**Background**

Hoists, cranes and conveyors need a switch that stops the drive when a moving part reaches the end of its run. We want a heavy-duty roller lever limit switch, bolted to the machine and struck by a dog from either side. We expect to sell 20,000 a year.

**Goals**
- Each direction has its own pair of independent circuits, one opening and one closing. Opening comes first and is forced, even if contacts have stuck. Changeover is complete by 25°.
- Operating force at the roller is at most 6.5 N.
- The lever swings at least 65° each way and survives a 130 N push at the end.
- It returns unaided in any mounting position, without signalling the other direction. Dogs end in ramps of up to 30°.
- The installer can point the lever up, down, left or right without opening the switch.
- Life is 10 million operations.

**Constraints**
- Mounting: four M5 bolts on 75 × 85 mm; M20 × 1.5 cable entry from below.
- Room: 95 mm wide, 115 mm deep, 220 mm high with the lever upright.
- Existing dogs need a roller of at least 40 mm diameter, centred 80 to 105 mm from its pivot.
- AC-15, 240 V, 3 A; 4 kV impulse to IEC 60947-1; exposed metal earthed; wires up to 2.5 mm².
- IP54, −25 to +70 °C.
- Mass at most 1.5 kg; factory cost at most €14.

We have presses, machining, moulding, die casting, painting and assembly. Regular suppliers cover forgings, extrusions, sintered parts, springs, seals, cable parts, electrical contacts, plating and fasteners.

**Design reasoning**

**What the dog and the circuit demand**

1. **Loads.** I put the roller 94 mm from the pivot. The 130 N push then gives 130 × 0.094 = 12.2 N·m. I size for 150 N, or 14 N·m. This must end in metal, never in the contacts.

2. **Electrical distances.** A 4 kV impulse calls for 3 mm of air. That sets the contact gap and the spacing from earthed metal.

**Where the mechanism lives**

3. **The cover carries the whole drive.** The installer lifts it off and finds the terminals open. A second shaft bearing in the housing would have to line up through a gasketed joint, and the cover could cock the shaft. One sintered bronze bush, 12 × 15 × 16 mm, in a deep cover boss avoids that and saves a part. The price is an overhang at each end: the roller's middle is 26 mm in front of the bush, and the travel stop about 9 mm behind it. With 150 N on the roller the stop presses with about 860 N, so the 12 mm shaft sees 860 × 9 / 170 = 46 MPa in bending.

4. **Both contact sets lie side by side below the shaft.** Stacked front to back, the second set would add its case, lid and barriers, 10 + 1.5 + 3.5 = 15 mm. The depth would go from 101 to 116 mm, over the limit. Side by side, one cam serves both.

5. **Zinc housing and cover.** Hot-chamber die casting gives 2.2 mm walls and cored bosses at a short cycle, which serves the cost aim. Aluminium would be lighter, but the 1.5 kg limit doesn't require it here. Draft, even walls and one slide for the cable entry are what the process asks.

**Turning either way, and coming back**

6. **One preloaded torsion spring.** Two opposed springs without preload stops would balance at centre and leave the lever slack there. Instead, both legs of one spring rest on posts in the cover, and the driver's bar lifts one leg or the other. With 1.8 mm wire, 24.5 mm mean diameter and nine coils, the rate is 206,000 × 1.8⁴ / (64 × 24.5 × 9) = 153 N·mm/rad. A preload of 100° gives 0.27 N·m at centre, and 175° gives 0.47 N·m at the stop. Winding shrinks the mean diameter to 24.5 × 9 / 9.21 = 23.9 mm, which leaves a 22.1 mm bore, still wider than the 21.5 mm boss.

7. **The stop is inside, at 75°.** Flanks on the sintered steel driver meet a cast stop on a curved buttress in the cover. The contact is about 16.3 mm from the axis, so 14 N·m presses with about 860 N. The driver is a plate with a bar on one face, two levels that suit pressing; its bore is broached for a press fit on the shaft's two flats.

8. **A square for setting the lever.** The 303 stainless shaft ends in a 9 mm square, so the hub fits in four directions. A spline would give finer steps that nobody asked for. At 14 N·m the square sees 14,000 / (0.208 × 8.95³) = 94 MPa in shear. With the hub off, a backstop on the housing floor stands 0.8 mm behind the shaft, so it can't be pushed out of engagement. A phosphor bronze spring round the backstop presses on the shaft's end to earth hub and lever.

9. **Light swinging parts.** Hub and lever are A380 die castings, which keeps down the mass that swings past centre. The lever is 4 mm thick with a rib that stands 9 mm above the plate. Across its first screw holes 150 N gives about 14 MPa. The tip is cranked 7 mm forward, so the 47 mm polyamide roller runs almost in line with the plate. A headed stainless pin is rolled over on the lever.

**Forcing the contacts apart**

10. **Slow-break contacts in place of snap switches.** An ordinary snap switch relies on a spring to open, which a welded tip can resist. Here an acetal cam with one flat presses a plunger for each direction. After 1 mm a solid shoulder pushes the normally closed bridge off its tips. After 3 mm the other bridge closes.

11. **Angles.** The flat lies 8.35 mm from the axis. It meets the plunger at 11.1°, opening follows at 14.5° and closing at 22.0°. Beyond about 32° the plunger rides on the round rim at 4.3 mm stroke, against 5.2 mm available. Overtravel can't crush the block.

12. **Materials by duty.** Case and lid are flame-retardant glass-filled polyamide. Plungers and spring cups are PBT, which takes up little water and keeps its sliding fit. Bridges and terminals are stamped brass with bought silver-nickel tips. The contact spring gives about 1.8 N, or 0.9 N per tip.

13. **Wires kept to their own room.** All terminals take their wires from the cable's side. A guard wall on the lid reaches the housing rim and keeps wires off cam and spring. The housing is hollowed beside the two outer terminals to leave 4 mm of air.

**Keeping weather out**

14. **Seals.** Four cover lands set the 1.5 mm gasket to 1.2 mm, a 20% squeeze. The 2.5 mm O-ring has 2.24 mm of room, a 10% squeeze; more would add friction at the roller. All grease is silicone-free PAO for the cold, because arcs turn silicone into an insulating film.

**How the pieces are made**
- Die cast, then machined: housing, cover, hub, lever. Housing and cover are painted with threads and earth contacts masked.
- Moulded: cam, roller, case, lid, plungers, cups.
- Stamped: bridges, terminals, gasket.
- Turned, centreless ground while still round, then milled: shaft.
- Pressed and sintered: driver. Cold headed: roller pin. Coiled: steel springs.
- Bought: bush, earthing spring, O-ring, washers, circlip, screws, contact rivets, blanking plug and seal.

**Order of assembly**
1. Rivet tips to terminals and bridges. Lay the contact parts in the case, add the lid, hot-stake four studs and fit the terminal screws.
2. Screw the block into the housing; fit earth screw and plug, and set the earthing spring over the backstop.
3. Press the bush into the cover, stick on the gasket and hook the return spring on its posts.
4. Fit driver, cam, circlip and thrust washer on the shaft. Grease it and insert it from inside. Add O-ring, seal washer, hub and clamp screw.
5. Close the cover by its four guides and tighten crosswise.
6. Fix roller and pin to the lever, then screw the lever to the hub.
7. Test trip angles, return, insulation and earth.

**Check against the brief**
Two faults set out below hold up release until they are cured: the overswing, for which the model that follows has no damper, and the earthing spring's loose seat.
- Room: met; 86.1 of 95 mm wide, 101 of 115 mm deep, 196 of 220 mm high with the plug. A cable gland in its place may stand out 28 mm.
- Mounting and entry: met for size, with four M5 holes on 75 × 85 mm and M20 × 1.5 from below. Without feet the raised back would hold the bolted corners 6 mm off a flat face, and bolts tightened gently there could work loose and cost a hoist its stop. So a 6 mm foot round each bolt hole seats the corners level with the back. At 3 N·m a bolt pulls about 3 kN, which presses on the foot with 3,000 / 35 = 86 MPa. Zinc creeps under such a lasting load, faster at 70 °C, so it isn't shown that the bolts stay tight. The pull left after long heat must be measured; if it is too low, steel sleeves must take it.
- Roller: met; 47 mm diameter against 40 mm, at 94 mm, within 80 to 105 mm.
- Swing: met; 75° each way against 65°.
- 130 N push: to be tested. I estimate 130 MPa round the cover boss's root at 14 N·m, with local peaks close to zinc's 220 MPa. Reserve is small, and zinc is weaker at 70 °C. Unless a stress calculation with its hot strength clears the push, the cover's floor must be thicker round the boss.
- Separate circuits, forced opening first: met by layout for separate bridges and for order, 14.5° before 22.0°; forcing is to be tested with stuck tips.
- Changeover by 25°: to be tested. It is 22.0° nominally, up to 23.3° with play, and a lot may scatter by a further 1.5°, which makes 24.8°. With the cam's flat at 7.8 mm instead of 8.35 mm it would be 26.7°. The price is that opening comes at 14.5° instead of 16.4°, which leaves less room for overswing. That only just keeps within 25° on estimates, so closing must be measured on trial lots before the cam is settled.
- 6.5 N at the roller: to be tested. I estimate 5.8 N greased and 6.5 N with a dry seal, which leaves nothing spare. Grease stiffens in the cold, so measure at −25 °C too; if the force goes over, the return spring must be weaker. The earthing spring's drag adds about 0.02 N.
- Return in any position: to be tested cold. The spring gives at least 0.27 N·m against an estimated 0.03 from weight; friction of seal and cold grease comes on top and must be measured.
- No false signal on return: missed without damping. I estimate 18° of overswing from a 30° ramp and 28° from a square dog. Damping grease may cure it; until proved, the miss stays open. The buyer must be asked whether dogs can end at 20° or less; that would cut the lever's energy to (tan 20° / tan 30°)² = 0.4 and the overswing to about 8°. If grease can't keep a 30° ramp's overswing under 14.5 − 1.5 = 13.0°, hot or cold, the shaft needs a rotary damper without silicone, good for 10 million operations; it costs money, and roller force that the return spring must give up.
- Lever setting: met; four directions, cover closed.
- 240 V, 3 A, AC-15: to be tested; the tips are rated 10 A or more.
- 4 kV: to be tested. Air to the housing is 4 mm; between circuits I estimate 3.6 mm.
- Earthing: met for housing and cover, by the earth screw and the cover's unpainted lands; to be tested for the lever. Oiled or greased moving parts alone can't be trusted to bond it, so the earthing spring presses on the shaft's end with about 1 N from the housing's floor, which is masked there. Its 0.118 m of 0.6 mm wire adds 0.115 × 0.118 / 0.28 = 0.05 Ω. The rubbing contact must be measured, new and worn, and the wire must outlast a fault until the fuse blows. The spring still sits loose, 8.1 − 2 × 0.6 = 6.9 mm inside on a 6.5 mm backstop. When the installer lifts the cover it can drop out, leaving the lever unearthed or falling among the terminals. Its last coil must be wound to about 6.3 mm inside, to grip the backstop's foot.
- Wires: met for room, solid or stranded. A stranded 2.5 mm² core is about 2.1 mm across, and an M3.5 screw in a 7.2 mm lane would leave it only 1.85 mm. M3 screws, and lanes 0.3 mm wider towards their plunger, leave 3.6 + 0.3 − 1.5 = 2.4 mm on that side; on the other side wider lanes would eat into the air to the housing or between circuits. The smaller screw's grip at 0.5 N·m is to be tested.
- IP54: to be tested. Thin gasket sheet on a bowed cover, or a thin O-ring cord, could lose the squeeze, so the least squeeze must be worked out from their tolerances.
- −25 to +70 °C and 10 million operations: to be tested.
- Mass: met by estimate, 1.15 to 1.3 kg against 1.5 kg; weigh samples.
- €14: not costed; pieces and assembly must be, at 20,000 a year, before release. Zinc casting, one bush and hot-staked studs serve it.

design.py (build123d, millimetres) builds the pieces and their assembly, and ends with product, the parts list, where each made piece names the folder of its shop programs. Its other words: bodies: what moves as one, the first standing still; joins: how the copies of a body hold; joints: a tree, each at 0 in the pose drawn; stops: copies that meet at the end of a range; followers: pushed along until they touch; springs: their two ends; order: each copy with the way it comes from, and how far; show: about six seconds of the product at work; stands: false if it is held, hung or bolted down; mounted: what a wall, door or bench holds; window: a spring in windows of both bodies; yearly: how many are made in a year; spec: the ratings, loads, sizes and flows of such a product. Part 1 of 2:

FILE: design.py
"""Heavy-duty roller lever limit switch: 2 NC + 2 NO, slow break, one contact set for each direction.

Pieces are built with z towards the lever and y up; levels count from the housing's front face.
"""
import math

from build123d import *


# Housing
WIDTH, HEIGHT, DEPTH, CORNER_R = 85, 95, 50, 5
CLIP = 20.5  # corners cut off the cover and the raised back
PARTING, BACK = -25, -56
FLOOR, WALL, CLIP_WALL = -53.8, 2.2, 3
RELIEF_R = 9.6  # about the two outer NO screws, whose terminals keep 4 of air to the earthed wall (IEC 60947-1)
DRAFT, WALL_DRAFT = 1.5, 0.9
MOUNT_X, MOUNT_Y, MOUNT_D, FOOT_D = 75, 85, 5.5, 9.8  # for M5 bolts
POCKET_WALL, POCKET_DEPTH = 1.6, 23
SCREW_X, SCREW_Y = 74, 49
SCREW_BOSS_D, COVER_BOSS_D = 10, 11
M5_THREAD, M4_THREAD = 13.5, 9.6  # tapped depths
PILOT_D, PILOT_L = 3.8, 10  # cored holes in which the block's M4 screws form their thread, to DIN 7500
EARTH_AT, EARTH_TOP = (35, -5.4), -16  # unpainted; the cover is earthed through its lands
ENTRY_D, ENTRY_BOSS_D, ENTRY_Y = 20, 26, -HEIGHT / 2 - 4  # M20 x 1.5 cable entry to EN 62444
AXIS_Y = 23

# Cover and gasket
GASKET_T, GASKET_W, FLANGE, LAND_D = 1.5, 3, 1.2, 7  # the cover's four lands set the squeeze
SHOULDER, COVER_FACE, SCREW_SEAT = 6, 10.2, 7.7
BEVEL, LOWER_BEVEL, BOTTOM_BEVEL = 5, 3.5, 0.3
RECESS_D, RECESS_MOUTH = 13, 17
COVER_FLOOR, PAD_Z, PAD_W = 8.2, 6.2, 50
BOSS_D, BOSS_END, BOSS_DRAFT = 21.5, -14.5, 0.7  # the shaft's only bearing, so that the cover can't cock it
FRONT_SEAT_D, BUSH_L, PRESS = 15, 16, 0.04  # the bush is s7 in an H7 seat, and H7 inside off the pressing mandrel
CORD, SEAL_D, SEAL_L, SEAL_LEAD = 2.5, 16.45, 3.2, 0.6  # the greased O-ring is squeezed 10%
BUSH_Z = COVER_FACE - SEAL_L - BUSH_L
POST_X, POST_D, POST_OVER = 19.5, 6.5, 5  # each post runs so far past its leg of the spring
GUIDE_X, GUIDE_Y, GUIDE_D, GUIDE_L = 29, 31.6, 6, 8
TRAVEL, STOP_W = 75, 13  # each way; the stop's width
BUTTRESS_R, BUTTRESS_T, BUTTRESS_ANGLE = 17.6, 5.4, 35  # the stop bears 150 N on the roller

# Shaft, return spring, driver and cam
SHAFT_D, PLAY, SHIM_T = 12, 0.03, 0.5
SHAFT_FRONT, SQUARE_START, SHAFT_STEP, SHAFT_REAR = 30, 13.5, BOSS_END - SHIM_T - 0.1, -46
BACKSTOP_D, BACKSTOP_Z = 6.5, SHAFT_REAR - 0.8  # clear of the shaft's end while the hub is on
EARTHING_D, EARTHING_WIRE = 8.1, 0.6  # spring round the backstop, on unpainted floor; it earths the shaft
SQUARE, SQUARE_PLAY, FLATS, END_CHAMFER, CENTRE_HOLE = 9, 0.05, 9, 0.8, 2.2
GROOVE_D, GROOVE_W, GROOVE_Z = 11.5, 1.1, -43  # for a circlip DIN 471
WIRE, COIL_D, COILS, COIL_PITCH, LEG, PRELOAD = 1.8, 24.5, 9, 1.95, 23, 100
COIL_FRONT = 3.6
COIL_REAR, COIL_SEAT = COIL_FRONT - COILS * COIL_PITCH, COIL_FRONT + WIRE / 2 + 0.1
LEG_Y = -BOSS_D / 2 - WIRE  # underside of both legs: the posts press the coil up against the boss
COIL_Y = LEG_Y + (COIL_D + WIRE) / 2
DRIVER_R, DRIVER_FOOT, DRIVER_HUB_R, DRIVER_T, DRIVER_BORE_R = 20, 18.5, 13.5, 8, 2
BAR_R, BAR_W, BAR_H = 14.5, 26, PAD_Z - 0.5 - SHAFT_STEP
CAM_R, CAM_FLAT, CAM_T, CAM_WALL, CAM_Z = 20, 8.35, 7.5, 2, -41.5
CAM_L = SHAFT_STEP - DRIVER_T - CAM_Z

# Hub, lever and roller
HUB_D, HUB_Z, HUB_L = 41, 11, 21
HUB_WALL, HUB_BOSS_D, CLAMP_Z, CLAMP_L, SQUARE_R = 2.5, 20, 7.5, 16, 0.5
HUB_FLAT, CLAMP_FLAT = 20.1, 19.7  # flats for the gate and under the clamp screw's head
RUNOUT_D, RUNOUT_L = 8.8, 3  # clears the clamp screw's unthreaded neck, to DIN 7984
LEVER_Z = HUB_Z + HUB_L
LEVER_W, LEVER_T, LEVER_WAIST, REACH, TIP_R = 41, 4, 30, 94, 10
CRANK, CRANK_R, CRANK_WALL, ROOM_DRAFT = 7, 28.5, 3, 3.6
RIB_W, RIB_TOP, RIB_END = 5, 13, 87.5
ROW_X, ROW_Y, SPOT_D, SPOT_DEPTH = 16, 12, 12.4, 1
ROLLER_D, ROLLER_W, ROLLER_RIM, ROLLER_RING_D, ROLLER_RIBS = 47, 11, 2.2, 22, 6
PIN_D, PIN_L, PIN_HEAD_D, PIN_HEAD_H = 8, 11.6, 13, 2
TAIL_D, TAIL_HOLE, TAIL_BORE, TAIL_HOLLOW, CURL_D, CURL_H = 5, 5.05, 3, 3, 7, 1

# Contact block with two contact sets, about the middle of its back
SET_X, BLOCK_Y, BLOCK_Z = 13.5, -17.8, -43
CASE_W, CASE_L, CASE_H, CASE_WALL, SLIGHT = 54, 38, 10, 1.5, 0.6
EAR_X, EAR_Y, EAR_D, EAR_HOLE, PEG_D = 31.3, 3.1, 8, 4.5, 3
STUD_D, STUD_HEAD_D, STUD_HEAD_H, STUD_PLAY, STUD_SLOT = 2.4, 4.2, 1.3, 0.1, 3.1
STUDS = [(0, 5), (0, -5), (29.2, -12.7), (-29.2, -12.7)]
POLE_X, POLE_Y, CHAMBER_Y, CONTACT_Z = 8, 14.3, 9, 5.6
TERMINAL_T, TERMINAL_W, TERMINAL_END, TERMINAL_LEG, BEND_R = 1.5, 7.2, 3.6, 9.9, 1.2
WING_W, WING_L = 8.4, 5
TERMINAL_SCREW, TERMINAL_PITCH, COLLAR_H, TERMINAL_PLAY = 3, 0.5, 1.4, 0.1
LANE_EXTRA = 0.3  # towards the plunger, where a stranded 2.5 mm2 core lies beside the screw
TERMINAL_Z = CASE_H + TERMINAL_T  # face of the terminals, and of the lid between them
BARRIER_T, BARRIER_H, TONGUE_W, TONGUE_H = 1.9, 3.5, 1.2, 3
GUARD_Y, GUARD_T, GUARD_W = 17.8, 1.8, 78
TIP_D, FIXED_TIP_H, MOVING_TIP_H, TIP_HOLE = 4, 1.2, 1, 2.1
GAP, WIPE, OVERTRAVEL = 3, 1, 1.2  # the cam's rim takes 0.3 of the overtravel
STEM_W, BODY_W, NOSE_Y, SLIDE_PLAY = 5, 7, 27.1, 0.2
PLUNGER_BACK, SPINE, PLUNGER_FRONT, NOSE_DRAFT = 1.7, 3.2, 8, 0.5
BRIDGE_T, BRIDGE_L, BRIDGE_BACK, BRIDGE_FRONT = 1, 22, 3.5, 2.5  # back and front of the tips' line
NC_Y = CHAMBER_Y - TERMINAL_T - FIXED_TIP_H - MOVING_TIP_H - BRIDGE_T  # underside of the upper bridge
NO_Y = GAP - NC_Y  # top of the lower bridge
HEEL_Y, SEAT_Y = NO_Y - BRIDGE_T - CASE_WALL, CASE_WALL - CASE_L / 2  # the plunger spring's two seats
CUP_D, CUP_H, CUP_WALL, DIMPLE_D, DIMPLE_H = 4.6, 3.2, 0.8, 2.2, 0.6
CUP_FLOOR = CUP_WALL + DIMPLE_H
CUP_Y = NO_Y + CUP_FLOOR  # the contact spring's lower seat
CONTACT_SPRING_D, CONTACT_WIRE, PLUNGER_SPRING_D, PLUNGER_WIRE = 2.7, 0.3, 4.2, 0.45

SIDES = (1, -1)
COVER_SCREWS = [(sx * SCREW_X / 2, sy * SCREW_Y / 2) for sx in SIDES for sy in SIDES]
LEVER_SCREWS = [(sx * ROW_X / 2, sy * ROW_Y) for sx in SIDES for sy in SIDES]
EARS = [(s * EAR_X, BLOCK_Y + EAR_Y) for s in SIDES]
LANES = [(s * SET_X + side * POLE_X, 0) for s in SIDES for side in SIDES]
UP = (Align.CENTER, Align.CENTER, Align.MIN)
DOWN = (Align.CENTER, Align.CENTER, Align.MAX)


def slope(height, draft=DRAFT):
    return abs(height) * math.tan(math.radians(draft))


def level(z):
    return Plane.XY.offset(z)


def peg(d, root, tip, draft=DRAFT, mode=Mode.ADD):
    """A drafted boss or cored hole, d across at its root."""
    with Locations(Location((0, 0, root), (0 if tip > root else 180, 0, 0))):
        Cone(d / 2, d / 2 - slope(tip - root, draft), abs(tip - root), align=UP, mode=mode)


def drafted(sketch, root, tip, draft=DRAFT, mode=Mode.ADD, r=0.0):
    """Extrudes a sketch from root to tip, narrowing by the draft; r rounds the tip."""
    for face in sketch.faces():
        solid = Solid.extrude(Pos(0, 0, root) * face, (0, 0, tip - root))
        walls = [f for f in solid.faces() if abs(f.normal_at().Z) < 0.5]
        solid = solid.draft(walls, Plane((0, 0, root), z_dir=(0, 0, tip - root)), draft)
        add(solid.fillet(r, solid.edges().filter_by_position(Axis.Z, tip - 0.01, tip + 0.01)) if r else solid, mode=mode)


def tapped_hole(d, pitch, top, depth):
    """Blind, drilled two pitches past the thread."""
    r = (d - pitch) / 2
    with Locations((0, 0, top)):
        Cylinder(d / 2, depth, align=DOWN, mode=Mode.SUBTRACT)
        Cylinder(r, depth + 2 * pitch, align=DOWN, mode=Mode.SUBTRACT)
    with Locations((0, 0, top - depth - 2 * pitch)):
        Cone(0, r, slope(r, 20), align=DOWN, mode=Mode.SUBTRACT)


def octagon(edge=0.0, clip=0.0, bottom=None, lower=None, r=1.5):
    """The cover's outline, set in by so much at its straight edges and clipped corners."""
    side, top, low = WIDTH / 2 - edge, HEIGHT / 2 - edge, HEIGHT / 2 - (bottom or edge)
    above, below = ((WIDTH + HEIGHT) / 2 - CLIP - inset * math.sqrt(2) for inset in (clip, lower or clip))
    half = [(below - low, -low), (side, side - below), (side, above - side), (above - top, top)]
    with BuildSketch() as outline:
        Polygon(*half, *[(-x, y) for x, y in half[::-1]], align=None)
        if r:
            fillet(outline.vertices(), r)
    return outline.sketch


def opening(edge, boss_d, relief=0.0):
    """The way into the housing, inside the four cover screws."""
    with BuildSketch() as outline:
        add(octagon(edge, CLIP_WALL, r=0))
        with Locations(*COVER_SCREWS):
            Circle(boss_d / 2, mode=Mode.SUBTRACT)
        if relief:
            with Locations((0, BLOCK_Y - POLE_Y)), GridLocations(2 * (SET_X + POLE_X), 0, 2, 1):
                Circle(relief)
        fillet(outline.vertices(), 2.5)
    return outline.sketch


def lands(d):
    """Round each cover screw, and out past the edge."""
    with BuildSketch() as outline:
        with GridLocations(SCREW_X + LAND_D, SCREW_Y, 2, 2):
            SlotCenterToCenter(LAND_D, d)
    return outline.sketch


def two_flats(play):
    """The shaft's driving section, grown by so much."""
    with BuildSketch() as outline:
        Circle(SHAFT_D / 2 + play)
        Rectangle(2 * SHAFT_D, FLATS + 2 * play, mode=Mode.INTERSECT)
    return outline.sketch


def housing_room():
    with BuildPart() as room:
        drafted(opening(WALL, COVER_BOSS_D, RELIEF_R), 0, FLOOR, WALL_DRAFT, r=1)
    return room.part


def entry_core():
    with BuildPart() as core:
        with Locations(Location((0, ENTRY_Y, PARTING), (-90, 0, 0))):
            peg(ENTRY_D - 2.2, 0, 8, 2.5)
    return core.part


def housing_casting():
    with BuildSketch() as pockets:  # two beside each mounting hole
        Rectangle(WIDTH - 2 * POCKET_WALL, HEIGHT - 2 * POCKET_WALL)
        add(octagon(r=0), mode=Mode.SUBTRACT)
        for sx in SIDES:
            for sy in SIDES:
                with Locations((sx * MOUNT_X / 2, sy * MOUNT_Y / 2)):
                    Circle(CORNER_R, mode=Mode.SUBTRACT)
                    Rectangle(CLIP, POCKET_WALL, rotation=45 * sx * sy, mode=Mode.SUBTRACT)
        fillet(pockets.vertices(), 0.8)
    with BuildPart() as housing:
        for end, draft in ((0, 0.7), (-DEPTH, 1.3)):  # the halves meet in a fine step
            grow = slope(PARTING - end, draft)
            with BuildSketch(mode=Mode.PRIVATE) as outline:
                RectangleRounded(WIDTH + 2 * grow, HEIGHT + 2 * grow, CORNER_R + grow)
            drafted(outline.sketch, PARTING, end, draft)
        drafted(octagon(), -DEPTH, BACK, 2)
        fillet(housing.edges().group_by(Axis.Z)[0], 1)
        with GridLocations(MOUNT_X, MOUNT_Y, 2, 2):  # feet seat the bolted corners level with the raised back
            peg(FOOT_D, -DEPTH, BACK, 1)
        with BuildSketch(Plane.XZ.offset(-ENTRY_Y)):  # entry boss; the installer's gland takes the plug's place
            with Locations((0, PARTING)):
                Circle(ENTRY_BOSS_D / 2)
        extrude(amount=ENTRY_Y + HEIGHT / 2 - 1)
        add([housing_room(), entry_core()], mode=Mode.SUBTRACT)
        for end, way, mouth in ((0, -1, 0), (-DEPTH, 1, BACK)):
            drafted(pockets.sketch, end, end + way * POCKET_DEPTH, 1.3, Mode.SUBTRACT)
            with GridLocations(MOUNT_X, MOUNT_Y, 2, 2):
                peg(MOUNT_D + 2 * slope(PARTING - mouth, 1.3), mouth, PARTING, 1.3, Mode.SUBTRACT)
        with Locations((0, BLOCK_Y)), GridLocations(2 * SET_X, 2 * POLE_Y, 2, 2):  # pillars for the contact block's pegs
            peg(6.5, FLOOR, BLOCK_Z)
            peg(PEG_D + 0.25, BLOCK_Z, BLOCK_Z - 8, 2, Mode.SUBTRACT)
        with BuildSketch(mode=Mode.PRIVATE) as ears:  # and for its screws, webbed to the bosses beside them
            with Locations(*EARS):
                Circle(EAR_D / 2 + 0.2)
            with Locations(*[(x + s * 1.8, y - 1.2) for s, (x, y) in zip(SIDES, EARS)]):
                SlotOverall(14, 3, rotation=90)
        drafted(ears.sketch, FLOOR, BLOCK_Z)
        with Locations(*EARS):
            peg(PILOT_D, BLOCK_Z, BLOCK_Z - PILOT_L, 1, Mode.SUBTRACT)
        with Locations((0, AXIS_Y)):  # backstop: keeps the shaft from being pushed in when the hub is off to set the lever
            peg(BACKSTOP_D, FLOOR, BACKSTOP_Z)
            peg(BACKSTOP_D / 2, BACKSTOP_Z, FLOOR, 2, Mode.SUBTRACT)
        with BuildSketch(mode=Mode.PRIVATE) as earth_boss:
            with Locations((EARTH_AT[0] + 1, EARTH_AT[1])):
                RectangleRounded(12, 9.6, 3.5)
        drafted(earth_boss.sketch, FLOOR, EARTH_TOP, 1)
        with Locations(EARTH_AT):
            peg(2.9, EARTH_TOP, EARTH_TOP - 8, 2, Mode.SUBTRACT)
            peg(6.5, BACK, EARTH_TOP - 14, mode=Mode.SUBTRACT)
        with Locations(*COVER_SCREWS):  # leads for the drill; the bosses are cored from behind
            peg(3.8, 0, -11, 2, Mode.SUBTRACT)
            peg(7.8, BACK, -19, 1.2, Mode.SUBTRACT)
    return housing.part


def make_housing():
    with BuildPart() as housing:
        add(housing_casting())
        with Locations(*COVER_SCREWS):
            tapped_hole(5, 0.8, 0, M5_THREAD)
        with Locations(EARTH_AT):
            tapped_hole(4, 0.7, EARTH_TOP, M4_THREAD)
        with Locations(Location((0, ENTRY_Y, PARTING), (90, 0, 0))):
            Hole(ENTRY_D / 2, 10)
    return housing.part


def cover_casting():
    with BuildSketch() as buttress:  # a curved wall, which carries the stop up to the driver
        with BuildLine(mode=Mode.PRIVATE) as middle:
            CenterArc((0, AXIS_Y), BUTTRESS_R, 90 - BUTTRESS_ANGLE, 2 * BUTTRESS_ANGLE)
        SlotArc(middle.edge(), BUTTRESS_T)
    with BuildSketch() as seat:  # of the spring's coil; it runs on round the foot of the buttress
        with Locations((0, AXIS_Y)):
            Circle((COIL_D + WIRE) / 2)
        with Locations((0, AXIS_Y + BUTTRESS_R + 1)):
            RectangleRounded(28, 17, 2)
    with BuildSketch() as pad:  # a thicker floor ties the bearing boss to the stop and to the upper screws
        with Locations((0, BLOCK_Y + GUARD_Y + 1)):
            Rectangle(PAD_W, HEIGHT / 2, align=(Align.CENTER, Align.MIN))
        with Locations((0, SCREW_Y / 2)):
            Rectangle(WIDTH, COVER_BOSS_D)
    with BuildSketch() as rib:  # carries the contact lid's guard on across the cover
        with Locations((0, BLOCK_Y + GUARD_Y + GUARD_T / 2)):
            Rectangle(WIDTH, WALL)
    with BuildPart() as room:
        for z, outline in ((FLANGE, octagon(WALL, CLIP_WALL + 0.2)), (SHOULDER - 1, octagon(WALL + 0.3, CLIP_WALL + 0.5)),
                           (COVER_FLOOR, octagon(BEVEL + 1, BEVEL + 1, WALL + 0.5, LOWER_BEVEL + 1))):
            with BuildSketch(level(z)):
                add(outline)
        loft(ruled=True)
        fillet(room.edges().group_by(Axis.Z)[-1], 0.8)
        with Locations(*COVER_SCREWS):
            peg(COVER_BOSS_D + 1, COVER_FACE, 0, 3, Mode.SUBTRACT)
            peg(RECESS_MOUTH + 3, COVER_FLOOR, SCREW_SEAT - 2, 40, Mode.SUBTRACT)
        drafted(rib.sketch, COVER_FLOOR, FLANGE, 2.5, Mode.SUBTRACT)
        drafted(seat.sketch, COVER_FLOOR, COIL_SEAT, 3, Mode.SUBTRACT)
        drafted(pad.sketch, COVER_FLOOR, PAD_Z, 10, Mode.SUBTRACT)
    with BuildPart() as cover:
        for z, outline in ((FLANGE, octagon()), (SHOULDER, octagon(0.15, 0.15)), (COVER_FACE, octagon(BEVEL, BEVEL, BOTTOM_BEVEL, LOWER_BEVEL))):
            with BuildSketch(level(z)):
                add(outline)
        loft(ruled=True)
        fillet(cover.edges().group_by(Axis.Z)[-1], 1)
        with Locations(*COVER_SCREWS):  # screw seats in their recesses
            peg(RECESS_MOUTH, COVER_FACE, SCREW_SEAT, math.degrees(math.atan2(RECESS_MOUTH - RECESS_D, 2 * (COVER_FACE - SCREW_SEAT))), Mode.SUBTRACT)
            peg(SCREW_BOSS_D + 0.4, SHOULDER - 1, SCREW_SEAT, 3)
        add(room.part, mode=Mode.SUBTRACT)
        drafted(lands(LAND_D) & octagon(0.1, 0.1), FLANGE, 0, 3)
        with Locations(*COVER_SCREWS):
            for end in (SCREW_SEAT, 0):
                peg(5.5 + 2 * slope(end - FLANGE, 2.5), end, FLANGE, 2.5, Mode.SUBTRACT)
        with GridLocations(2 * GUIDE_X, 2 * GUIDE_Y, 2, 2):  # four pointed guides lead the cover into the housing
            peg(GUIDE_D, COVER_FLOOR, 0)
            peg(GUIDE_D - 2 * slope(COVER_FLOOR), 0, -GUIDE_L, 14)
        with Locations((0, AXIS_Y)):  # bearing boss, which also carries the spring
            peg(BOSS_D, COIL_SEAT, BOSS_END, BOSS_DRAFT)
            fillet(cover.edges(Select.LAST).group_by(Axis.Z)[-1], 0.7)
            peg(FRONT_SEAT_D - 0.5, COVER_FACE, BUSH_Z + 0.3, 1.2, Mode.SUBTRACT)
            peg(SHAFT_D + 1.4, BUSH_Z + 0.3, BOSS_END, 2.5, Mode.SUBTRACT)
        for side, z in ((1, COIL_FRONT), (-1, COIL_REAR)):  # a post under each leg of the spring
            with Locations((side * POST_X, AXIS_Y + LEG_Y - POST_D / 2 + slope(COVER_FLOOR - z, 1))):
                peg(POST_D, COVER_FLOOR, z - POST_OVER, 1)
        back = SHAFT_STEP + 0.8
        drafted(buttress.sketch, COIL_SEAT, back, BOSS_DRAFT)
        fillet(cover.edges(Select.LAST).filter_by_position(Axis.Z, COIL_SEAT - 0.1, COIL_SEAT + 0.1), 0.7)
        with BuildSketch(mode=Mode.PRIVATE) as stop:  # the driver's flanks meet its two sides
            half = BUTTRESS_T / 2 - slope(COIL_SEAT - back, BOSS_DRAFT) - 0.05
            with Locations((0, AXIS_Y)):
                Circle(BUTTRESS_R + half)
                Circle(BUTTRESS_R - half, mode=Mode.SUBTRACT)
                Rectangle(STOP_W + 2 * slope(back - SHAFT_STEP), AXIS_Y, align=(Align.CENTER, Align.MIN), mode=Mode.INTERSECT)
            fillet(stop.vertices(), 0.6)
        drafted(stop.sketch, back, SHAFT_STEP - DRIVER_T + 2)
    return cover.part

def make_cover():
    with BuildPart() as cover:
        add(cover_casting())
        with Locations((0, AXIS_Y, COVER_FACE)):  # bush seat down to a shoulder, and the O-ring's bore in front of it
            Cylinder(FRONT_SEAT_D / 2, COVER_FACE - BUSH_Z, align=DOWN, mode=Mode.SUBTRACT)
            Cylinder(SEAL_D / 2, SEAL_L, align=DOWN, mode=Mode.SUBTRACT)
            peg(SEAL_D + 2 * slope(SEAL_LEAD, 30), 0, -SEAL_L, 30, Mode.SUBTRACT)
    return cover.part


def make_gasket():
    notch = LAND_D + 0.2
    with BuildPart() as gasket:
        with BuildSketch() as outline:
            add(octagon(-0.15, -0.15))
            add(lands(notch), mode=Mode.SUBTRACT)  # it runs unbroken inside the four screws
            fillet([v for v in outline.vertices() if abs(v.X) > SCREW_X / 2 + 1 and abs(abs(v.Y) - SCREW_Y / 2) > notch / 2 - 0.01], 0.8)
            add(opening(GASKET_W, notch + 2 * GASKET_W), mode=Mode.SUBTRACT)
        extrude(amount=GASKET_T)
    return gasket.part


def make_shaft():
    with BuildPart() as shaft:
        with Locations((0, 0, SHAFT_REAR)):
            Cylinder((SHAFT_D - PLAY) / 2, SHAFT_FRONT - SHAFT_REAR, align=UP)
        chamfer(shaft.edges().filter_by(GeomType.CIRCLE), END_CHAMFER)
        peg(2 * slope(CENTRE_HOLE, 30) + 0.01, SHAFT_REAR, SHAFT_REAR + CENTRE_HOLE, 30, Mode.SUBTRACT)
        with BuildSketch(level(GROOVE_Z)):  # circlip groove
            Circle(SHAFT_D)
            Circle(GROOVE_D / 2, mode=Mode.SUBTRACT)
        extrude(amount=GROOVE_W, mode=Mode.SUBTRACT)
        with BuildSketch(level(SQUARE_START)):  # the square takes the hub in steps of 90 degrees, up to its shoulder
            Circle(SHAFT_D)
            Rectangle(SQUARE - SQUARE_PLAY, SQUARE - SQUARE_PLAY, mode=Mode.SUBTRACT)
        extrude(amount=SHAFT_FRONT - SQUARE_START, mode=Mode.SUBTRACT)
        for across, end in ((FLATS + PRESS, SHAFT_STEP), (FLATS - PRESS, SHAFT_STEP - DRIVER_T)):  # two flats: tight in the driver, free in the cam
            with BuildSketch(level(SHAFT_REAR)):
                Circle(SHAFT_D)
                Rectangle(SHAFT_D, across, mode=Mode.SUBTRACT)
            extrude(amount=end - SHAFT_REAR, mode=Mode.SUBTRACT)
    return shaft.part

def driver_plate():
    apex = -STOP_W / 2 / math.sin(math.radians(TRAVEL))  # each flank stands upright against the stop at the end of the travel
    rise = apex + slope(DRIVER_R, 90 - TRAVEL)
    with BuildSketch() as plate:
        Polygon((0, apex), (-DRIVER_R, rise), (-DRIVER_R, -DRIVER_FOOT), (DRIVER_R, -DRIVER_FOOT), (DRIVER_R, rise), align=None)
        Circle(DRIVER_R, mode=Mode.INTERSECT)
        Circle(DRIVER_HUB_R)
        fillet([v for v in plate.vertices() if apex < v.Y < -0.1], 0.8)
    return plate.sketch


def driver_bar():
    with BuildSketch() as bar:
        with Locations((0, LEG_Y)):
            Rectangle(BAR_W, DRIVER_FOOT + LEG_Y, align=(Align.CENTER, Align.MAX))
        Circle(DRIVER_R, mode=Mode.INTERSECT)
        Circle(BAR_R, mode=Mode.SUBTRACT)
        fillet(bar.vertices().group_by(Axis.Y)[-1], 0.6)
    return bar.sketch


def driver_bore(stock=0.0):
    with BuildSketch() as bore:
        RectangleRounded(SHAFT_D - 2 * stock, FLATS - 2 * stock, DRIVER_BORE_R - stock)
    return bore.sketch


def make_driver():
    with BuildPart() as driver:
        with BuildSketch():
            add(driver_plate())
            add(driver_bore(), mode=Mode.SUBTRACT)
        extrude(amount=-DRIVER_T)
        with BuildSketch():  # lifts one leg of the spring or the other
            add(driver_bar())
        extrude(amount=BAR_H)
    return driver.part


def make_return_spring():
    top = COILS * COIL_PITCH
    with BuildPart() as spring:
        with Locations((0, 0, -WIRE / 2)):
            Cylinder((COIL_D + WIRE) / 2, top + WIRE, align=UP)
        Hole((COIL_D - WIRE) / 2)
        fillet(spring.edges(Select.LAST).filter_by(GeomType.CIRCLE), 0.7)
        for way, z in ((-1, 0), (1, top)):
            with BuildSketch(Plane((0, -COIL_D / 2, z), z_dir=(way, 0, 0))):
                Circle(WIRE / 2)
            extrude(amount=LEG)
    return spring.part


def make_cam():
    with BuildPart() as cam:
        with BuildSketch(mode=Mode.PRIVATE) as outline:  # each corner of the flat works one plunger; the rim is the dwell
            Circle(CAM_R)
            split(bisect_by=Plane.XZ.offset(CAM_FLAT), keep=Keep.BOTTOM)
            fillet([v for v in outline.vertices() if v.Y < -1], 2)
        drafted(outline.sketch, CAM_T, 0, NOSE_DRAFT)  # lies flat on the plungers' noses
        with BuildSketch(mode=Mode.PRIVATE) as hollow:
            Circle(CAM_R - CAM_WALL)
            split(bisect_by=Plane.XZ.offset(CAM_FLAT - CAM_WALL), keep=Keep.BOTTOM)
            add(two_flats(CAM_WALL), mode=Mode.SUBTRACT)
            Rectangle(2 * CAM_R, 1.5, mode=Mode.SUBTRACT)
            Rectangle(1.5, 2 * CAM_R, mode=Mode.SUBTRACT)
            fillet(hollow.vertices(), 0.6)
        drafted(hollow.sketch, CAM_T, CAM_WALL, 1, Mode.SUBTRACT, 0.4)
        drafted(two_flats(CAM_WALL), CAM_T, CAM_L, 1)  # spacer up to the driver
        drafted(two_flats(0.4), CAM_L, CAM_T, 1, Mode.SUBTRACT)
        drafted(two_flats(0.04 + slope(CAM_T, SLIGHT)), CAM_T, 0, SLIGHT, Mode.SUBTRACT)
    return cam.part


def clamp_core():
    with BuildPart() as core:
        with Locations(Location((0, 0, CLAMP_Z), (0, -90, 0))):
            peg(15, HUB_D / 2, CLAMP_FLAT, 30)
            peg(RUNOUT_D, CLAMP_FLAT, CLAMP_FLAT - RUNOUT_L, 2.6)
            peg(6.5, CLAMP_FLAT, SQUARE / 2 + 1, 2.6)
    return core.part


def hub_casting():
    with BuildSketch() as pockets:  # closed by the lever
        Circle(HUB_D / 2 - HUB_WALL)
        Circle(HUB_BOSS_D / 2, mode=Mode.SUBTRACT)
        with Locations(*LEVER_SCREWS):
            Circle(SCREW_BOSS_D / 2, mode=Mode.SUBTRACT)
        fillet(pockets.vertices(), 1.6)
    over_clamp, *others = pockets.faces().sort_by(Axis.X)
    shoulder = SQUARE_START - HUB_Z
    with BuildPart() as hub:
        peg(HUB_D, HUB_L, 0, 1.1)
        fillet(hub.edges().sort_by(Axis.Z)[0], 1)
        split(bisect_by=Plane((HUB_FLAT, 0, HUB_L), z_dir=(-1, 0, slope(1, 1.1))))
        drafted(Sketch(others), HUB_L, HUB_WALL, 2.3, Mode.SUBTRACT, 0.8)
        drafted(over_clamp, HUB_L, CLAMP_Z + 8, 3.8, Mode.SUBTRACT, 0.8)
        peg(SQUARE - 0.3, HUB_L, shoulder, 2.3, Mode.SUBTRACT)
        peg(SHAFT_D + 1, 0, shoulder, 6, Mode.SUBTRACT)  # its floor sits on the shaft's shoulder
        with Locations(*LEVER_SCREWS):
            peg(3.9, HUB_L, HUB_L - 11, 2.9, Mode.SUBTRACT)
            peg(5, 0, 3, 5.5, Mode.SUBTRACT)
        with Locations((-14.2, 8), (-14.2, -8)):  # cored beside the clamp screw
            peg(4.6, 0, CLAMP_Z + 4.5, 2.9, Mode.SUBTRACT)
        add(clamp_core(), mode=Mode.SUBTRACT)
    return hub.part


def make_hub():
    with BuildPart() as hub:
        add(hub_casting())
        with BuildSketch():  # the square carries the torque; the clamp screw takes out its play
            RectangleRounded(SQUARE, SQUARE, SQUARE_R)
        extrude(amount=HUB_L, mode=Mode.SUBTRACT)
        with Locations(*LEVER_SCREWS):
            tapped_hole(5, 0.8, HUB_L, M5_THREAD)
        with BuildSketch(Plane.YZ):  # M8 for the clamp screw
            with Locations((0, CLAMP_Z)):
                Circle(4)
        extrude(amount=-HUB_D, mode=Mode.SUBTRACT)
    return hub.part


def lever_casting():
    half = LEVER_W / 2
    lean = math.atan2(half, REACH - LEVER_WAIST) - math.asin(TIP_R / math.hypot(half, REACH - LEVER_WAIST))
    tip = (TIP_R * math.cos(lean), REACH + TIP_R * math.sin(lean))
    with BuildSketch() as outline:
        with BuildLine():
            for s in SIDES:
                FilletPolyline((s * half, 0), (s * half, LEVER_WAIST), (s * tip[0], tip[1]), radius=60)
            ThreePointArc((-half, 0), (0, -half), (half, 0))
            ThreePointArc(tip, (0, REACH + TIP_R), (-tip[0], tip[1]))
        make_face()
    with BuildPart() as lever:
        extrude(outline.sketch, amount=CRANK + LEVER_T, dir=(0, 0, 1), taper=2)
        with BuildPart(mode=Mode.SUBTRACT):  # all but the cranked tip is lower
            with Locations((0, 0, LEVER_T)):
                Box(2 * LEVER_W, 3 * REACH, 2 * CRANK, align=UP)
            with Locations((0, REACH)):
                peg(2 * CRANK_R + 1, LEVER_T, LEVER_T + 2 * CRANK, 4, Mode.SUBTRACT)
        fillet([e for f in lever.faces().filter_by(Plane.XY).sort_by(Axis.Z)[1:] for e in f.edges() if e.center().Z > CRANK or e.center().Y < REACH - CRANK_R - 2], 0.8)
        with BuildSketch(mode=Mode.PRIVATE) as rib:
            with Locations((0, 0.4 - half)):
                RectangleRounded(RIB_W, RIB_END + half, 1.6, align=(Align.CENTER, Align.MIN))
        drafted(rib.sketch, LEVER_T - 1, RIB_TOP, 2.5, r=0.9)
        roots = lever.edges().filter_by(GeomType.LINE).filter_by_position(Axis.X, -RIB_W, RIB_W).filter_by_position(Axis.Z, LEVER_T - 0.1, CRANK + LEVER_T + 0.1)
        fillet([e for e in roots if e.length > ROW_Y], 0.6)
        with BuildSketch(Plane.YZ):  # the rib's end is bevelled down to the tip
            with Locations((RIB_END + 0.5, CRANK + LEVER_T + 0.1)):
                Polygon((0, 0), (0, 3), (-3, 3), align=None)
        extrude(amount=RIB_W, both=True, mode=Mode.SUBTRACT)
        with Locations((0, REACH)):  # room for the roller behind the tip
            peg(2 * (CRANK_R - CRANK_WALL), 0, CRANK, ROOM_DRAFT, Mode.SUBTRACT)
        with Locations(*LEVER_SCREWS):
            peg(SPOT_D + 0.8, RIB_TOP, LEVER_T - SPOT_DEPTH, 3, Mode.SUBTRACT)
            peg(6.1, 0, LEVER_T - SPOT_DEPTH, 5.5, Mode.SUBTRACT)
        with GridLocations(ROW_X, 0, 2, 1):  # two holes, two dimples, two pads
            peg(4.7, 0, LEVER_T, 5, Mode.SUBTRACT)
            with Locations((0, 2 * ROW_Y)):
                peg(5, LEVER_T, LEVER_T - 1.5, 25, Mode.SUBTRACT)
            with Locations((0, 3 * ROW_Y)):
                peg(SPOT_D + 0.8, RIB_TOP, LEVER_T, 3, Mode.SUBTRACT)
                peg(9, LEVER_T, LEVER_T + 1.5, 20)
    return lever.part


def make_lever():
    with BuildPart() as lever:
        add(lever_casting())
        with Locations((0, REACH)):
            Hole(TAIL_HOLE / 2)
    return lever.part


def make_roller():
    r, w = ROLLER_D / 2, ROLLER_W / 2
    with BuildPart() as roller:
        peg(ROLLER_D, 0, w, 0.6)
        fillet(roller.edges().sort_by(Axis.Z)[-1], 0.6)
        with BuildSketch(mode=Mode.PRIVATE) as pockets:
            Circle(r - ROLLER_RIM)
            Circle(ROLLER_RING_D / 2, mode=Mode.SUBTRACT)
            Circle(ROLLER_RING_D / 2 - 1.5)
            Circle(PIN_D / 2 + 2.3, mode=Mode.SUBTRACT)
            with PolarLocations(r / 2, ROLLER_RIBS):
                Rectangle(r, 1.3, mode=Mode.SUBTRACT)
            fillet(pockets.vertices(), 0.6)
        drafted(pockets.sketch, w, ROLLER_RIM / 2, 1, Mode.SUBTRACT, 0.4)
        peg(PIN_D + 0.35, w, 0, 0.6, Mode.SUBTRACT)
        mirror(about=Plane.XY)
    return roller.part


def pin_blank(tail):
    """About its shoulder, with a hollow tail of this length."""
    with BuildPart() as pin:
        with Locations((0, 0, -PIN_L)):
            Cylinder(PIN_HEAD_D / 2, PIN_HEAD_H, align=DOWN)
            fillet(pin.edges().filter_by(GeomType.CIRCLE), 0.4)
            Cylinder(PIN_D / 2, PIN_L, align=UP)
        Cylinder(TAIL_D / 2, tail, align=UP)
        with Locations((0, 0, LEVER_T - TAIL_HOLLOW)):
            Cylinder(TAIL_BORE / 2, tail, align=UP, mode=Mode.SUBTRACT)
    return pin.part


def make_roller_pin():
    with BuildPart() as pin:
        add(pin_blank(LEVER_T))
        with BuildSketch(level(LEVER_T)):  # the tail, rolled over
            Circle(CURL_D / 2)
            Circle(TAIL_BORE / 2, mode=Mode.SUBTRACT)
        extrude(amount=CURL_H)
        fillet(pin.edges().group_by(Axis.Z)[-1], 0.8)
    return pin.part


def block_outline(top, bottom):
    """Of case and lid, with an ear for each screw and a lug for each outer stud."""
    with BuildSketch() as outline:
        with Locations((0, (top + bottom) / 2)):
            RectangleRounded(CASE_W, top - bottom, 1)
        with Locations((0, EAR_Y)):
            SlotCenterToCenter(2 * EAR_X, EAR_D)
        with Locations((0, STUDS[-1][1])):
            SlotCenterToCenter(2 * abs(STUDS[-1][0]) + STUD_SLOT - STUD_D, STUD_HEAD_D)
    return outline.sketch


def case_blank(stud):
    """With studs of this length."""
    with BuildPart() as case:
        drafted(block_outline(CASE_L / 2, -CASE_L / 2), 0, CASE_H, SLIGHT)
        with BuildSketch(mode=Mode.PRIVATE) as chambers:  # with room for the tips' riveted tails
            grow = 2 * slope(CASE_H - CASE_WALL, SLIGHT)
            with GridLocations(2 * SET_X, 0, 2, 1):
                Rectangle(2 * POLE_X + TERMINAL_W + TERMINAL_PLAY + grow, 2 * CHAMBER_Y + grow)
                with Locations((0, SEAT_Y - grow / 4)):  # the plunger's channel, whose closed end seats the plunger spring
                    Rectangle(STEM_W + 2 * SLIDE_PLAY + grow, CASE_L, align=(Align.CENTER, Align.MIN))
            with Locations(*LANES):
                Rectangle(3.6, 2 * CHAMBER_Y + 1.6)
        drafted(chambers.sketch, CASE_H, CASE_WALL, SLIGHT, Mode.SUBTRACT)
        with BuildSketch(Plane.YZ):  # clears the inside of each terminal's bend
            y = CHAMBER_Y + BEND_R
            Polygon((-y, CASE_H), (-CHAMBER_Y, CASE_H - BEND_R), (CHAMBER_Y, CASE_H - BEND_R), (y, CASE_H), align=None)
        relief = extrude(amount=(TERMINAL_W + TERMINAL_PLAY) / 2, both=True, mode=Mode.PRIVATE)
        with Locations(*LANES):
            add(relief, mode=Mode.SUBTRACT)
            with GridLocations(0, 2 * POLE_Y, 1, 2):  # takes the collar and the screw's end
                peg(TERMINAL_SCREW + TERMINAL_T + TERMINAL_PLAY, CASE_H, CASE_WALL, SLIGHT, Mode.SUBTRACT)
        with BuildSketch(level(CASE_WALL)):  # each terminal's foot stands in the slot between a rib and the end wall
            with Locations(*LANES), GridLocations(0, 2 * (CHAMBER_Y - TERMINAL_T) - TERMINAL_PLAY - 1.2, 1, 2):
                Rectangle(TERMINAL_W + 0.6, 1.2)
        extrude(amount=1.8)
        with BuildSketch(mode=Mode.PRIVATE) as slots:  # for the lid's tongues
            with GridLocations(0, CASE_L, 1, 2):
                Rectangle(TONGUE_W + 0.3, CASE_L - 2 * CHAMBER_Y - 0.6)
        drafted(slots.sketch, CASE_H, CASE_H / 2, SLIGHT, Mode.SUBTRACT)
        with GridLocations(2 * SET_X, 2 * POLE_Y, 2, 2):
            peg(PEG_D, 0, -3, 2)
        with Locations((EAR_X, EAR_Y), (-EAR_X, EAR_Y)):
            peg(EAR_HOLE + 0.2, CASE_H, 0, SLIGHT, Mode.SUBTRACT)
        with Locations(*STUDS):
            peg(STUD_D, CASE_H, CASE_H + stud, SLIGHT)
    return case.part


def make_contact_case():
    with BuildPart() as case:
        add(case_blank(TERMINAL_T))
        with BuildSketch(level(TERMINAL_Z)):  # the studs, hot-staked over the lid
            with Locations(*STUDS):
                Circle(STUD_HEAD_D / 2)
        extrude(amount=STUD_HEAD_H)
        fillet(case.edges().group_by(Axis.Z)[-1], 0.8)
    return case.part


def make_contact_lid():
    """It lies flush with the terminals, so that every wire comes in along its lane from the cable's side."""
    low, leg, end = PLUNGER_FRONT + SLIDE_PLAY - CASE_H, CHAMBER_Y - TERMINAL_T - TERMINAL_PLAY, POLE_Y + TERMINAL_END + TERMINAL_PLAY
    with BuildPart() as lid:
        with BuildSketch():
            add(block_outline(GUARD_Y + GUARD_T, -GUARD_Y))
            with Locations(*LANES):  # a close window for each terminal
                with GridLocations(0, 2 * POLE_Y, 1, 2):
                    Rectangle(WING_W + TERMINAL_PLAY, WING_L + 2 * TERMINAL_PLAY, mode=Mode.SUBTRACT)
                with GridLocations(0, end + leg, 1, 2):
                    Rectangle(TERMINAL_W + TERMINAL_PLAY, end - leg, mode=Mode.SUBTRACT)
            with Locations(*STUDS[:2]):  # the middle studs locate the lid
                Circle((STUD_D + STUD_PLAY) / 2, mode=Mode.SUBTRACT)
            with Locations(*STUDS[2:]):  # the outer ones stand in slots, which take up unequal shrinkage
                SlotOverall(STUD_SLOT, STUD_D + 2 * STUD_PLAY, mode=Mode.SUBTRACT)
            with Locations((EAR_X, EAR_Y), (-EAR_X, EAR_Y)):
                Circle(EAR_HOLE / 2, mode=Mode.SUBTRACT)
        extrude(amount=TERMINAL_T)
        with BuildSketch(mode=Mode.PRIVATE) as barriers:  # they line the lanes and hold the terminals down by their wings
            with Locations((0, 0.25)):
                for x in (POLE_X + (TERMINAL_W + BARRIER_T) / 2, POLE_X - (TERMINAL_W + BARRIER_T) / 2 - LANE_EXTRA):
                    with GridLocations(2 * SET_X, 0, 2, 1), GridLocations(2 * x, 0, 2, 1):
                        Rectangle(BARRIER_T, 2 * GUARD_Y + 0.5)
            Rectangle(TERMINAL_W, 2 * leg, mode=Mode.SUBTRACT)
        drafted(barriers.sketch, TERMINAL_T, TERMINAL_T + BARRIER_H, 1)
        with BuildSketch(mode=Mode.PRIVATE) as guard:  # walls the wires off from cam, driver and spring, up to the housing's rim
            with Locations((0, GUARD_Y + GUARD_T / 2)):
                Rectangle(GUARD_W, GUARD_T)
        drafted(guard.sketch, TERMINAL_T, -BLOCK_Z - CASE_H, SLIGHT)
        with BuildSketch(mode=Mode.PRIVATE) as spines:  # hold down plungers, bridges and springs
            with Locations((0, SEAT_Y + SLIDE_PLAY)), GridLocations(2 * SET_X, 0, 2, 1):
                Rectangle(STEM_W + 0.4, CASE_L / 2 - SEAT_Y, align=(Align.CENTER, Align.MIN))
        drafted(spines.sketch, 0, low, 1)
        with BuildSketch(mode=Mode.PRIVATE) as grooves:
            with GridLocations(2 * SET_X, 0, 2, 1):
                SlotOverall(CASE_L - 6, 2.4, rotation=90)
        drafted(grooves.sketch, TERMINAL_T, low + CASE_WALL, 1, Mode.SUBTRACT)
        with BuildSketch(mode=Mode.PRIVATE) as tongues:  # lengthen the creepage path between the two sets
            with GridLocations(0, GUARD_Y + CHAMBER_Y + 0.5, 1, 2):
                Rectangle(TONGUE_W, GUARD_Y - CHAMBER_Y - 0.5)
        drafted(tongues.sketch, 0, -TONGUE_H, SLIGHT)
    return lid.part


def make_plunger():
    with BuildPart() as plunger:
        with BuildSketch(level(PLUNGER_BACK)):
            with Locations((0, HEEL_Y)):
                Rectangle(BODY_W, CHAMBER_Y - HEEL_Y, align=(Align.CENTER, Align.MIN))
            SlotCenterPoint((0, NOSE_Y / 2), (0, NOSE_Y), STEM_W)
        extrude(amount=PLUNGER_FRONT - PLUNGER_BACK, taper=NOSE_DRAFT)
        with BuildSketch(level(PLUNGER_BACK)):  # tail, behind the plunger spring
            with Locations((0, HEEL_Y + 1)):
                Rectangle(STEM_W, 9.2, align=(Align.CENTER, Align.MAX))
        extrude(amount=SPINE - PLUNGER_BACK)
        with BuildSketch(mode=Mode.PRIVATE) as window:  # a slot for each bridge, and a pocket for spring and cup between them
            for low, high in ((NC_Y - SLIDE_PLAY, NC_Y + BRIDGE_T + WIPE), (NO_Y - BRIDGE_T, NO_Y + WIPE + OVERTRAVEL)):
                with Locations((0, (low + high) / 2)):
                    Rectangle(BODY_W + 2, high - low + 2 * slope(PLUNGER_FRONT - SPINE, 0.5))
            with Locations((0, (NC_Y + NO_Y) / 2)):
                Rectangle(CUP_D + 2 * SLIDE_PLAY, NC_Y - NO_Y)
            SlotCenterPoint((0, (NOSE_Y + CHAMBER_Y + 1) / 2), (0, NOSE_Y - 0.5), 1.8)
        drafted(window.sketch, PLUNGER_FRONT, SPINE, 0.5, Mode.SUBTRACT)
    return plunger.part


def make_bridge():
    with BuildPart() as bridge:
        with BuildSketch() as flat:
            with Locations((0, (BRIDGE_FRONT - BRIDGE_BACK) / 2)):
                Rectangle(BRIDGE_L, BRIDGE_FRONT + BRIDGE_BACK)
            with Locations((0, SPINE + SLIDE_PLAY - CONTACT_Z)):  # straddles the plunger's back
                Rectangle(BODY_W + 2 * SLIDE_PLAY, 3, align=(Align.CENTER, Align.MAX), mode=Mode.SUBTRACT)
            fillet(flat.vertices(), 0.5)
            with GridLocations(2 * POLE_X, 0, 2, 1):
                Circle(TIP_HOLE / 2, mode=Mode.SUBTRACT)
        extrude(amount=BRIDGE_T)
    return bridge.part


def make_spring_cup():
    """Keeps the steel contact spring from joining the NC and NO circuits."""
    with BuildPart() as cup:
        peg(CUP_D, CUP_H, 0, SLIGHT)
        peg(CUP_D - 2 * CUP_WALL, CUP_H, CUP_FLOOR, SLIGHT, Mode.SUBTRACT)
        peg(DIMPLE_D, 0, DIMPLE_H, 30, Mode.SUBTRACT)  # keeps the gate's vestige off the bridge
    return cup.part

def make_terminal():
    """About its screw, lying on its face; the contact leg stands up."""
    inner = CHAMBER_Y - POLE_Y
    with BuildPart() as terminal:
        with BuildSketch(Plane.YZ) as section:
            Polygon((TERMINAL_END, 0), (TERMINAL_END, TERMINAL_T), (inner, TERMINAL_T), (inner, TERMINAL_LEG),
                    (inner - TERMINAL_T, TERMINAL_LEG), (inner - TERMINAL_T, 0), align=None)
            fillet(section.vertices().sort_by_distance((inner, TERMINAL_T))[0], BEND_R)
            fillet(section.vertices().sort_by_distance((inner - TERMINAL_T, 0))[0], BEND_R + TERMINAL_T)
        extrude(amount=TERMINAL_W / 2, both=True)
        Box(WING_W, WING_L, TERMINAL_T, align=UP)  # wings, under the lid's barriers
        Cylinder((TERMINAL_SCREW + TERMINAL_T) / 2, TERMINAL_T + COLLAR_H, align=UP)
        Hole(TERMINAL_SCREW / 2)
        with Locations(Location((0, inner, TERMINAL_Z - CONTACT_Z), (90, 0, 0))):
            Hole(TIP_HOLE / 2, 2 * TERMINAL_T)
    return terminal.part


def ring(outer, inner, height):
    with BuildPart() as part:
        Cylinder(outer / 2, height, align=UP)
        Hole(inner / 2)
    return part.part


def make_contact_spring():
    return ring(CONTACT_SPRING_D, CONTACT_SPRING_D - 2 * CONTACT_WIRE, NC_Y - CUP_Y)


def make_plunger_spring():
    return ring(PLUNGER_SPRING_D, PLUNGER_SPRING_D - 2 * PLUNGER_WIRE, HEEL_Y - SEAT_Y)


# Bought parts
def contact_tip(height, grip):
    with BuildPart() as tip:
        Cylinder(TIP_D / 2, height, align=UP)
        with Locations((0, 0, height - 8)):
            Sphere(8, mode=Mode.INTERSECT)
        Cylinder(TIP_HOLE / 2, grip, align=DOWN)
        with Locations((0, 0, -grip)):  # as riveted
            Cylinder(1.5, 0.4, align=DOWN)
    return tip.part


def screw(d, length, head_d, head_h, crown, slot=0.0, socket=0.0):
    with BuildPart() as part:
        Cylinder(head_d / 2, head_h, align=UP)
        fillet(part.edges().sort_by(Axis.Z)[-1], crown)
        Cylinder(d / 2, length - d / 10, align=DOWN)
        with Locations((0, 0, -length)):
            Cone(0.4 * d, d / 2, d / 10, align=UP)
        with BuildSketch(level(head_h)):
            if socket:
                RegularPolygon(socket / 2, 6, major_radius=False)
            else:
                Rectangle(slot, head_d)
        extrude(amount=-0.5 * head_h, mode=Mode.SUBTRACT)
    return part.part


def make_clamp_washer():
    with BuildPart() as washer:
        with BuildSketch():
            RectangleRounded(6.5, 6.5, 0.6)
            Circle(1.6, mode=Mode.SUBTRACT)
        extrude(amount=1)
    return washer.part


def spring_washer(outer, inner, height):
    """Pressed flat, as it sits under its screw."""
    with BuildPart() as washer:
        add(ring(outer, inner, height))
        with Locations(Location((0, (outer + inner) / 4, height / 2), (0, 30, 0))):
            Box(0.3, 4, 4, mode=Mode.SUBTRACT)
    return washer.part


def make_bush():
    with BuildPart() as bush:
        add(ring(FRONT_SEAT_D + PRESS, SHAFT_D, BUSH_L))
        chamfer(bush.edges().filter_by(GeomType.CIRCLE), 0.4)
    return bush.part


def make_o_ring():
    with BuildPart() as o_ring:
        Torus((SHAFT_D + CORD) / 2, CORD / 2)
    return o_ring.part

def make_circlip():
    inner, lug, band, gap, wide, hole = GROOVE_D / 2, 3.3, 1.8, 3.3, 3.4, 1.7
    across = (gap + wide) / 2
    with BuildPart() as clip:
        with BuildSketch() as flat:
            with Locations((0, 0.2 * band)):
                Circle(inner + 0.8 * band)
            with Locations((-across, -0.6 * inner), (across, -0.6 * inner)):
                Rectangle(wide, inner + lug, align=(Align.CENTER, Align.MAX))
            Circle(inner + lug, mode=Mode.INTERSECT)
            Circle(inner, mode=Mode.SUBTRACT)
            Rectangle(gap, inner + 2 * lug, align=(Align.CENTER, Align.MAX), mode=Mode.SUBTRACT)
            fillet(flat.vertices(), 0.15 * band)
            with Locations(*[(s * across, -math.sqrt((inner + lug - hole) ** 2 - across**2)) for s in SIDES]):
                Circle(hole / 2, mode=Mode.SUBTRACT)
        extrude(amount=1)
    return clip.part


def make_plug():
    with BuildPart() as plug:
        Cylinder(12.5, 3, align=UP)
        chamfer(plug.edges().sort_by(Axis.Z)[-1], 1)
        Cylinder(ENTRY_D / 2, 8, align=DOWN)
        with Locations((0, 0, 3)):
            Box(14, 2, 2, align=DOWN, mode=Mode.SUBTRACT)
        with Locations((0, 0, -1)):
            Cylinder(ENTRY_D / 2 - 2.5, 7, align=DOWN, mode=Mode.SUBTRACT)
    return plug.part


# Places
BODY = Location((0, 0, FLANGE + 3 - ENTRY_Y), (90, 0, 0))
AXLE = BODY * Pos(0, AXIS_Y)
LEVER = AXLE * Pos(0, 0, LEVER_Z)
PIN = LEVER * Pos(0, REACH, CRANK)
ENTRY = BODY * Location((0, ENTRY_Y, PARTING), (90, 0, 0))
BLOCK = BODY * Pos(0, BLOCK_Y, BLOCK_Z)
SETS = [BLOCK * Pos(s * SET_X, 0) for s in SIDES]
POLES = [b * Rot(0, 0, turn) * Pos(s * POLE_X, POLE_Y, TERMINAL_Z) for b in SETS for turn, way in ((0, 1), (180, -1)) for s in (way, -way)]
TERMINALS = [p * Rot(0, 180, 0) for p in POLES]
BRIDGES = [b * Pos(0, y, CONTACT_Z) * Rot(0, 0, turn) * Rot(90, 0, 0) * Pos(0, 0, -BRIDGE_T) for b in SETS for y, turn in ((NC_Y, 0), (NO_Y, 180))]
FIXED_TIPS = [t * Location((0, CHAMBER_Y - POLE_Y - TERMINAL_T, TERMINAL_Z - CONTACT_Z), (90, 0, 0)) for t in TERMINALS]
MOVING_TIPS = [b * Pos(s * (-1) ** k * POLE_X, 0, 0) * Rot(180, 0, 0) for k, b in enumerate(BRIDGES) for s in SIDES]

if __name__ == "__main__":
    plunger, bridge, terminal = make_plunger(), make_bridge(), make_terminal()
    fixed_tip, moving_tip = contact_tip(FIXED_TIP_H, TERMINAL_T), contact_tip(MOVING_TIP_H, BRIDGE_T)
    cover_screw, lever_screw = screw(5, 20, 9.5, 3, 1.5, slot=1.2), screw(5, 16, 8.5, 3.3, 0.6, slot=1.2)
    terminal_screw, block_screw = screw(TERMINAL_SCREW, 8, 5.5, 2, 0.5, slot=0.8), screw(4, 20, 8, 3.1, 1.2, socket=3)
    lock_washer, washer, clamp_washer = spring_washer(9.2, 5.4, 1.2), ring(10, 5.3, 1), make_clamp_washer()
    assembly = Compound(children=[
        BODY * make_housing(),  # Housing-1
        BODY * make_cover(),  # Cover-1
        BODY * Pos(0, 0, FLANGE - GASKET_T) * make_gasket(),  # Gasket-1
        *[BODY * Pos(x, y, SCREW_SEAT) * lock_washer for x, y in COVER_SCREWS],  # Spring washer
        *[BODY * Pos(x, y, SCREW_SEAT + 1.2) * cover_screw for x, y in COVER_SCREWS],  # Cover screw
        AXLE * Pos(0, 0, BUSH_Z) * make_bush(),  # Front bush-1
        AXLE * Pos(0, 0, COVER_FACE - SEAL_L / 2) * make_o_ring(),  # O-ring-1
        AXLE * Pos(0, 0, COVER_FACE) * ring(24, SHAFT_D + 0.2, SHIM_T),  # Seal washer-1
        AXLE * make_shaft(),  # Shaft-1
        AXLE * Pos(0, 0, SHAFT_STEP) * ring(18, SHAFT_D + 0.06, SHIM_T),  # Thrust washer-1
        AXLE * Pos(0, 0, SHAFT_STEP) * make_driver(),  # Driver-1
        AXLE * Pos(0, COIL_Y, COIL_REAR) * make_return_spring(),  # Return spring-1
        AXLE * Pos(0, 0, CAM_Z) * make_cam(),  # Cam-1
        AXLE * Pos(0, 0, GROOVE_Z + 0.1) * Rot(0, 0, 180) * make_circlip(),  # Circlip-1
        AXLE * Pos(0, 0, FLOOR) * ring(EARTHING_D, EARTHING_D - 2 * EARTHING_WIRE, SHAFT_REAR - FLOOR),  # Earthing spring-1
        AXLE * Pos(0, 0, HUB_Z) * make_hub(),  # Hub-1
        AXLE * Location(((SQUARE_PLAY - SQUARE) / 2 - CLAMP_L, 0, HUB_Z + CLAMP_Z), (0, -90, 0)) * screw(8, CLAMP_L, 13, 5, 0.5, socket=5),  # Clamp screw-1
        LEVER * make_lever(),  # Lever-1
        *[LEVER * Pos(x, y, LEVER_T - SPOT_DEPTH) * washer for x, y in LEVER_SCREWS],  # Lever washer
        *[LEVER * Pos(x, y, LEVER_T - SPOT_DEPTH + 1) * lever_screw for x, y in LEVER_SCREWS],  # Lever screw
        PIN * make_roller_pin(),  # Roller pin-1
        PIN * Pos(0, 0, -PIN_L / 2) * make_roller(),  # Roller-1
        BLOCK * make_contact_case(),  # Contact case-1
        BLOCK * Pos(0, 0, CASE_H) * make_contact_lid(),  # Contact lid-1
        *[b * plunger for b in SETS],  # Plunger
        *[place * bridge for place in BRIDGES],  # Bridge
        *[place * terminal for place in TERMINALS],  # Terminal
        *[place * fixed_tip for place in FIXED_TIPS],  # Fixed tip
        *[place * moving_tip for place in MOVING_TIPS],  # Moving tip
        *[b * Location((0, NO_Y, CONTACT_Z), (-90, 0, 0)) * make_spring_cup() for b in SETS],  # Spring cup
        *[b * Location((0, CUP_Y, CONTACT_Z), (-90, 0, 0)) * make_contact_spring() for b in SETS],  # Contact spring
        *[b * Location((0, SEAT_Y, CONTACT_Z), (-90, 0, 0)) * make_plunger_spring() for b in SETS],  # Plunger spring
        *[place * clamp_washer for place in POLES],  # Clamp washer
        *[place * Pos(0, 0, 1) * terminal_screw for place in POLES],  # Terminal screw
        *[BODY * Pos(x, y, BLOCK_Z + TERMINAL_Z) * block_screw for x, y in EARS],  # Block screw
        BODY * Pos(*EARTH_AT, EARTH_TOP) * ring(9, 4.3, 0.8),  # Earth washer-1
        BODY * Pos(*EARTH_AT, EARTH_TOP + 0.8) * spring_washer(7.6, 4.4, 0.9),  # Earth spring washer-1
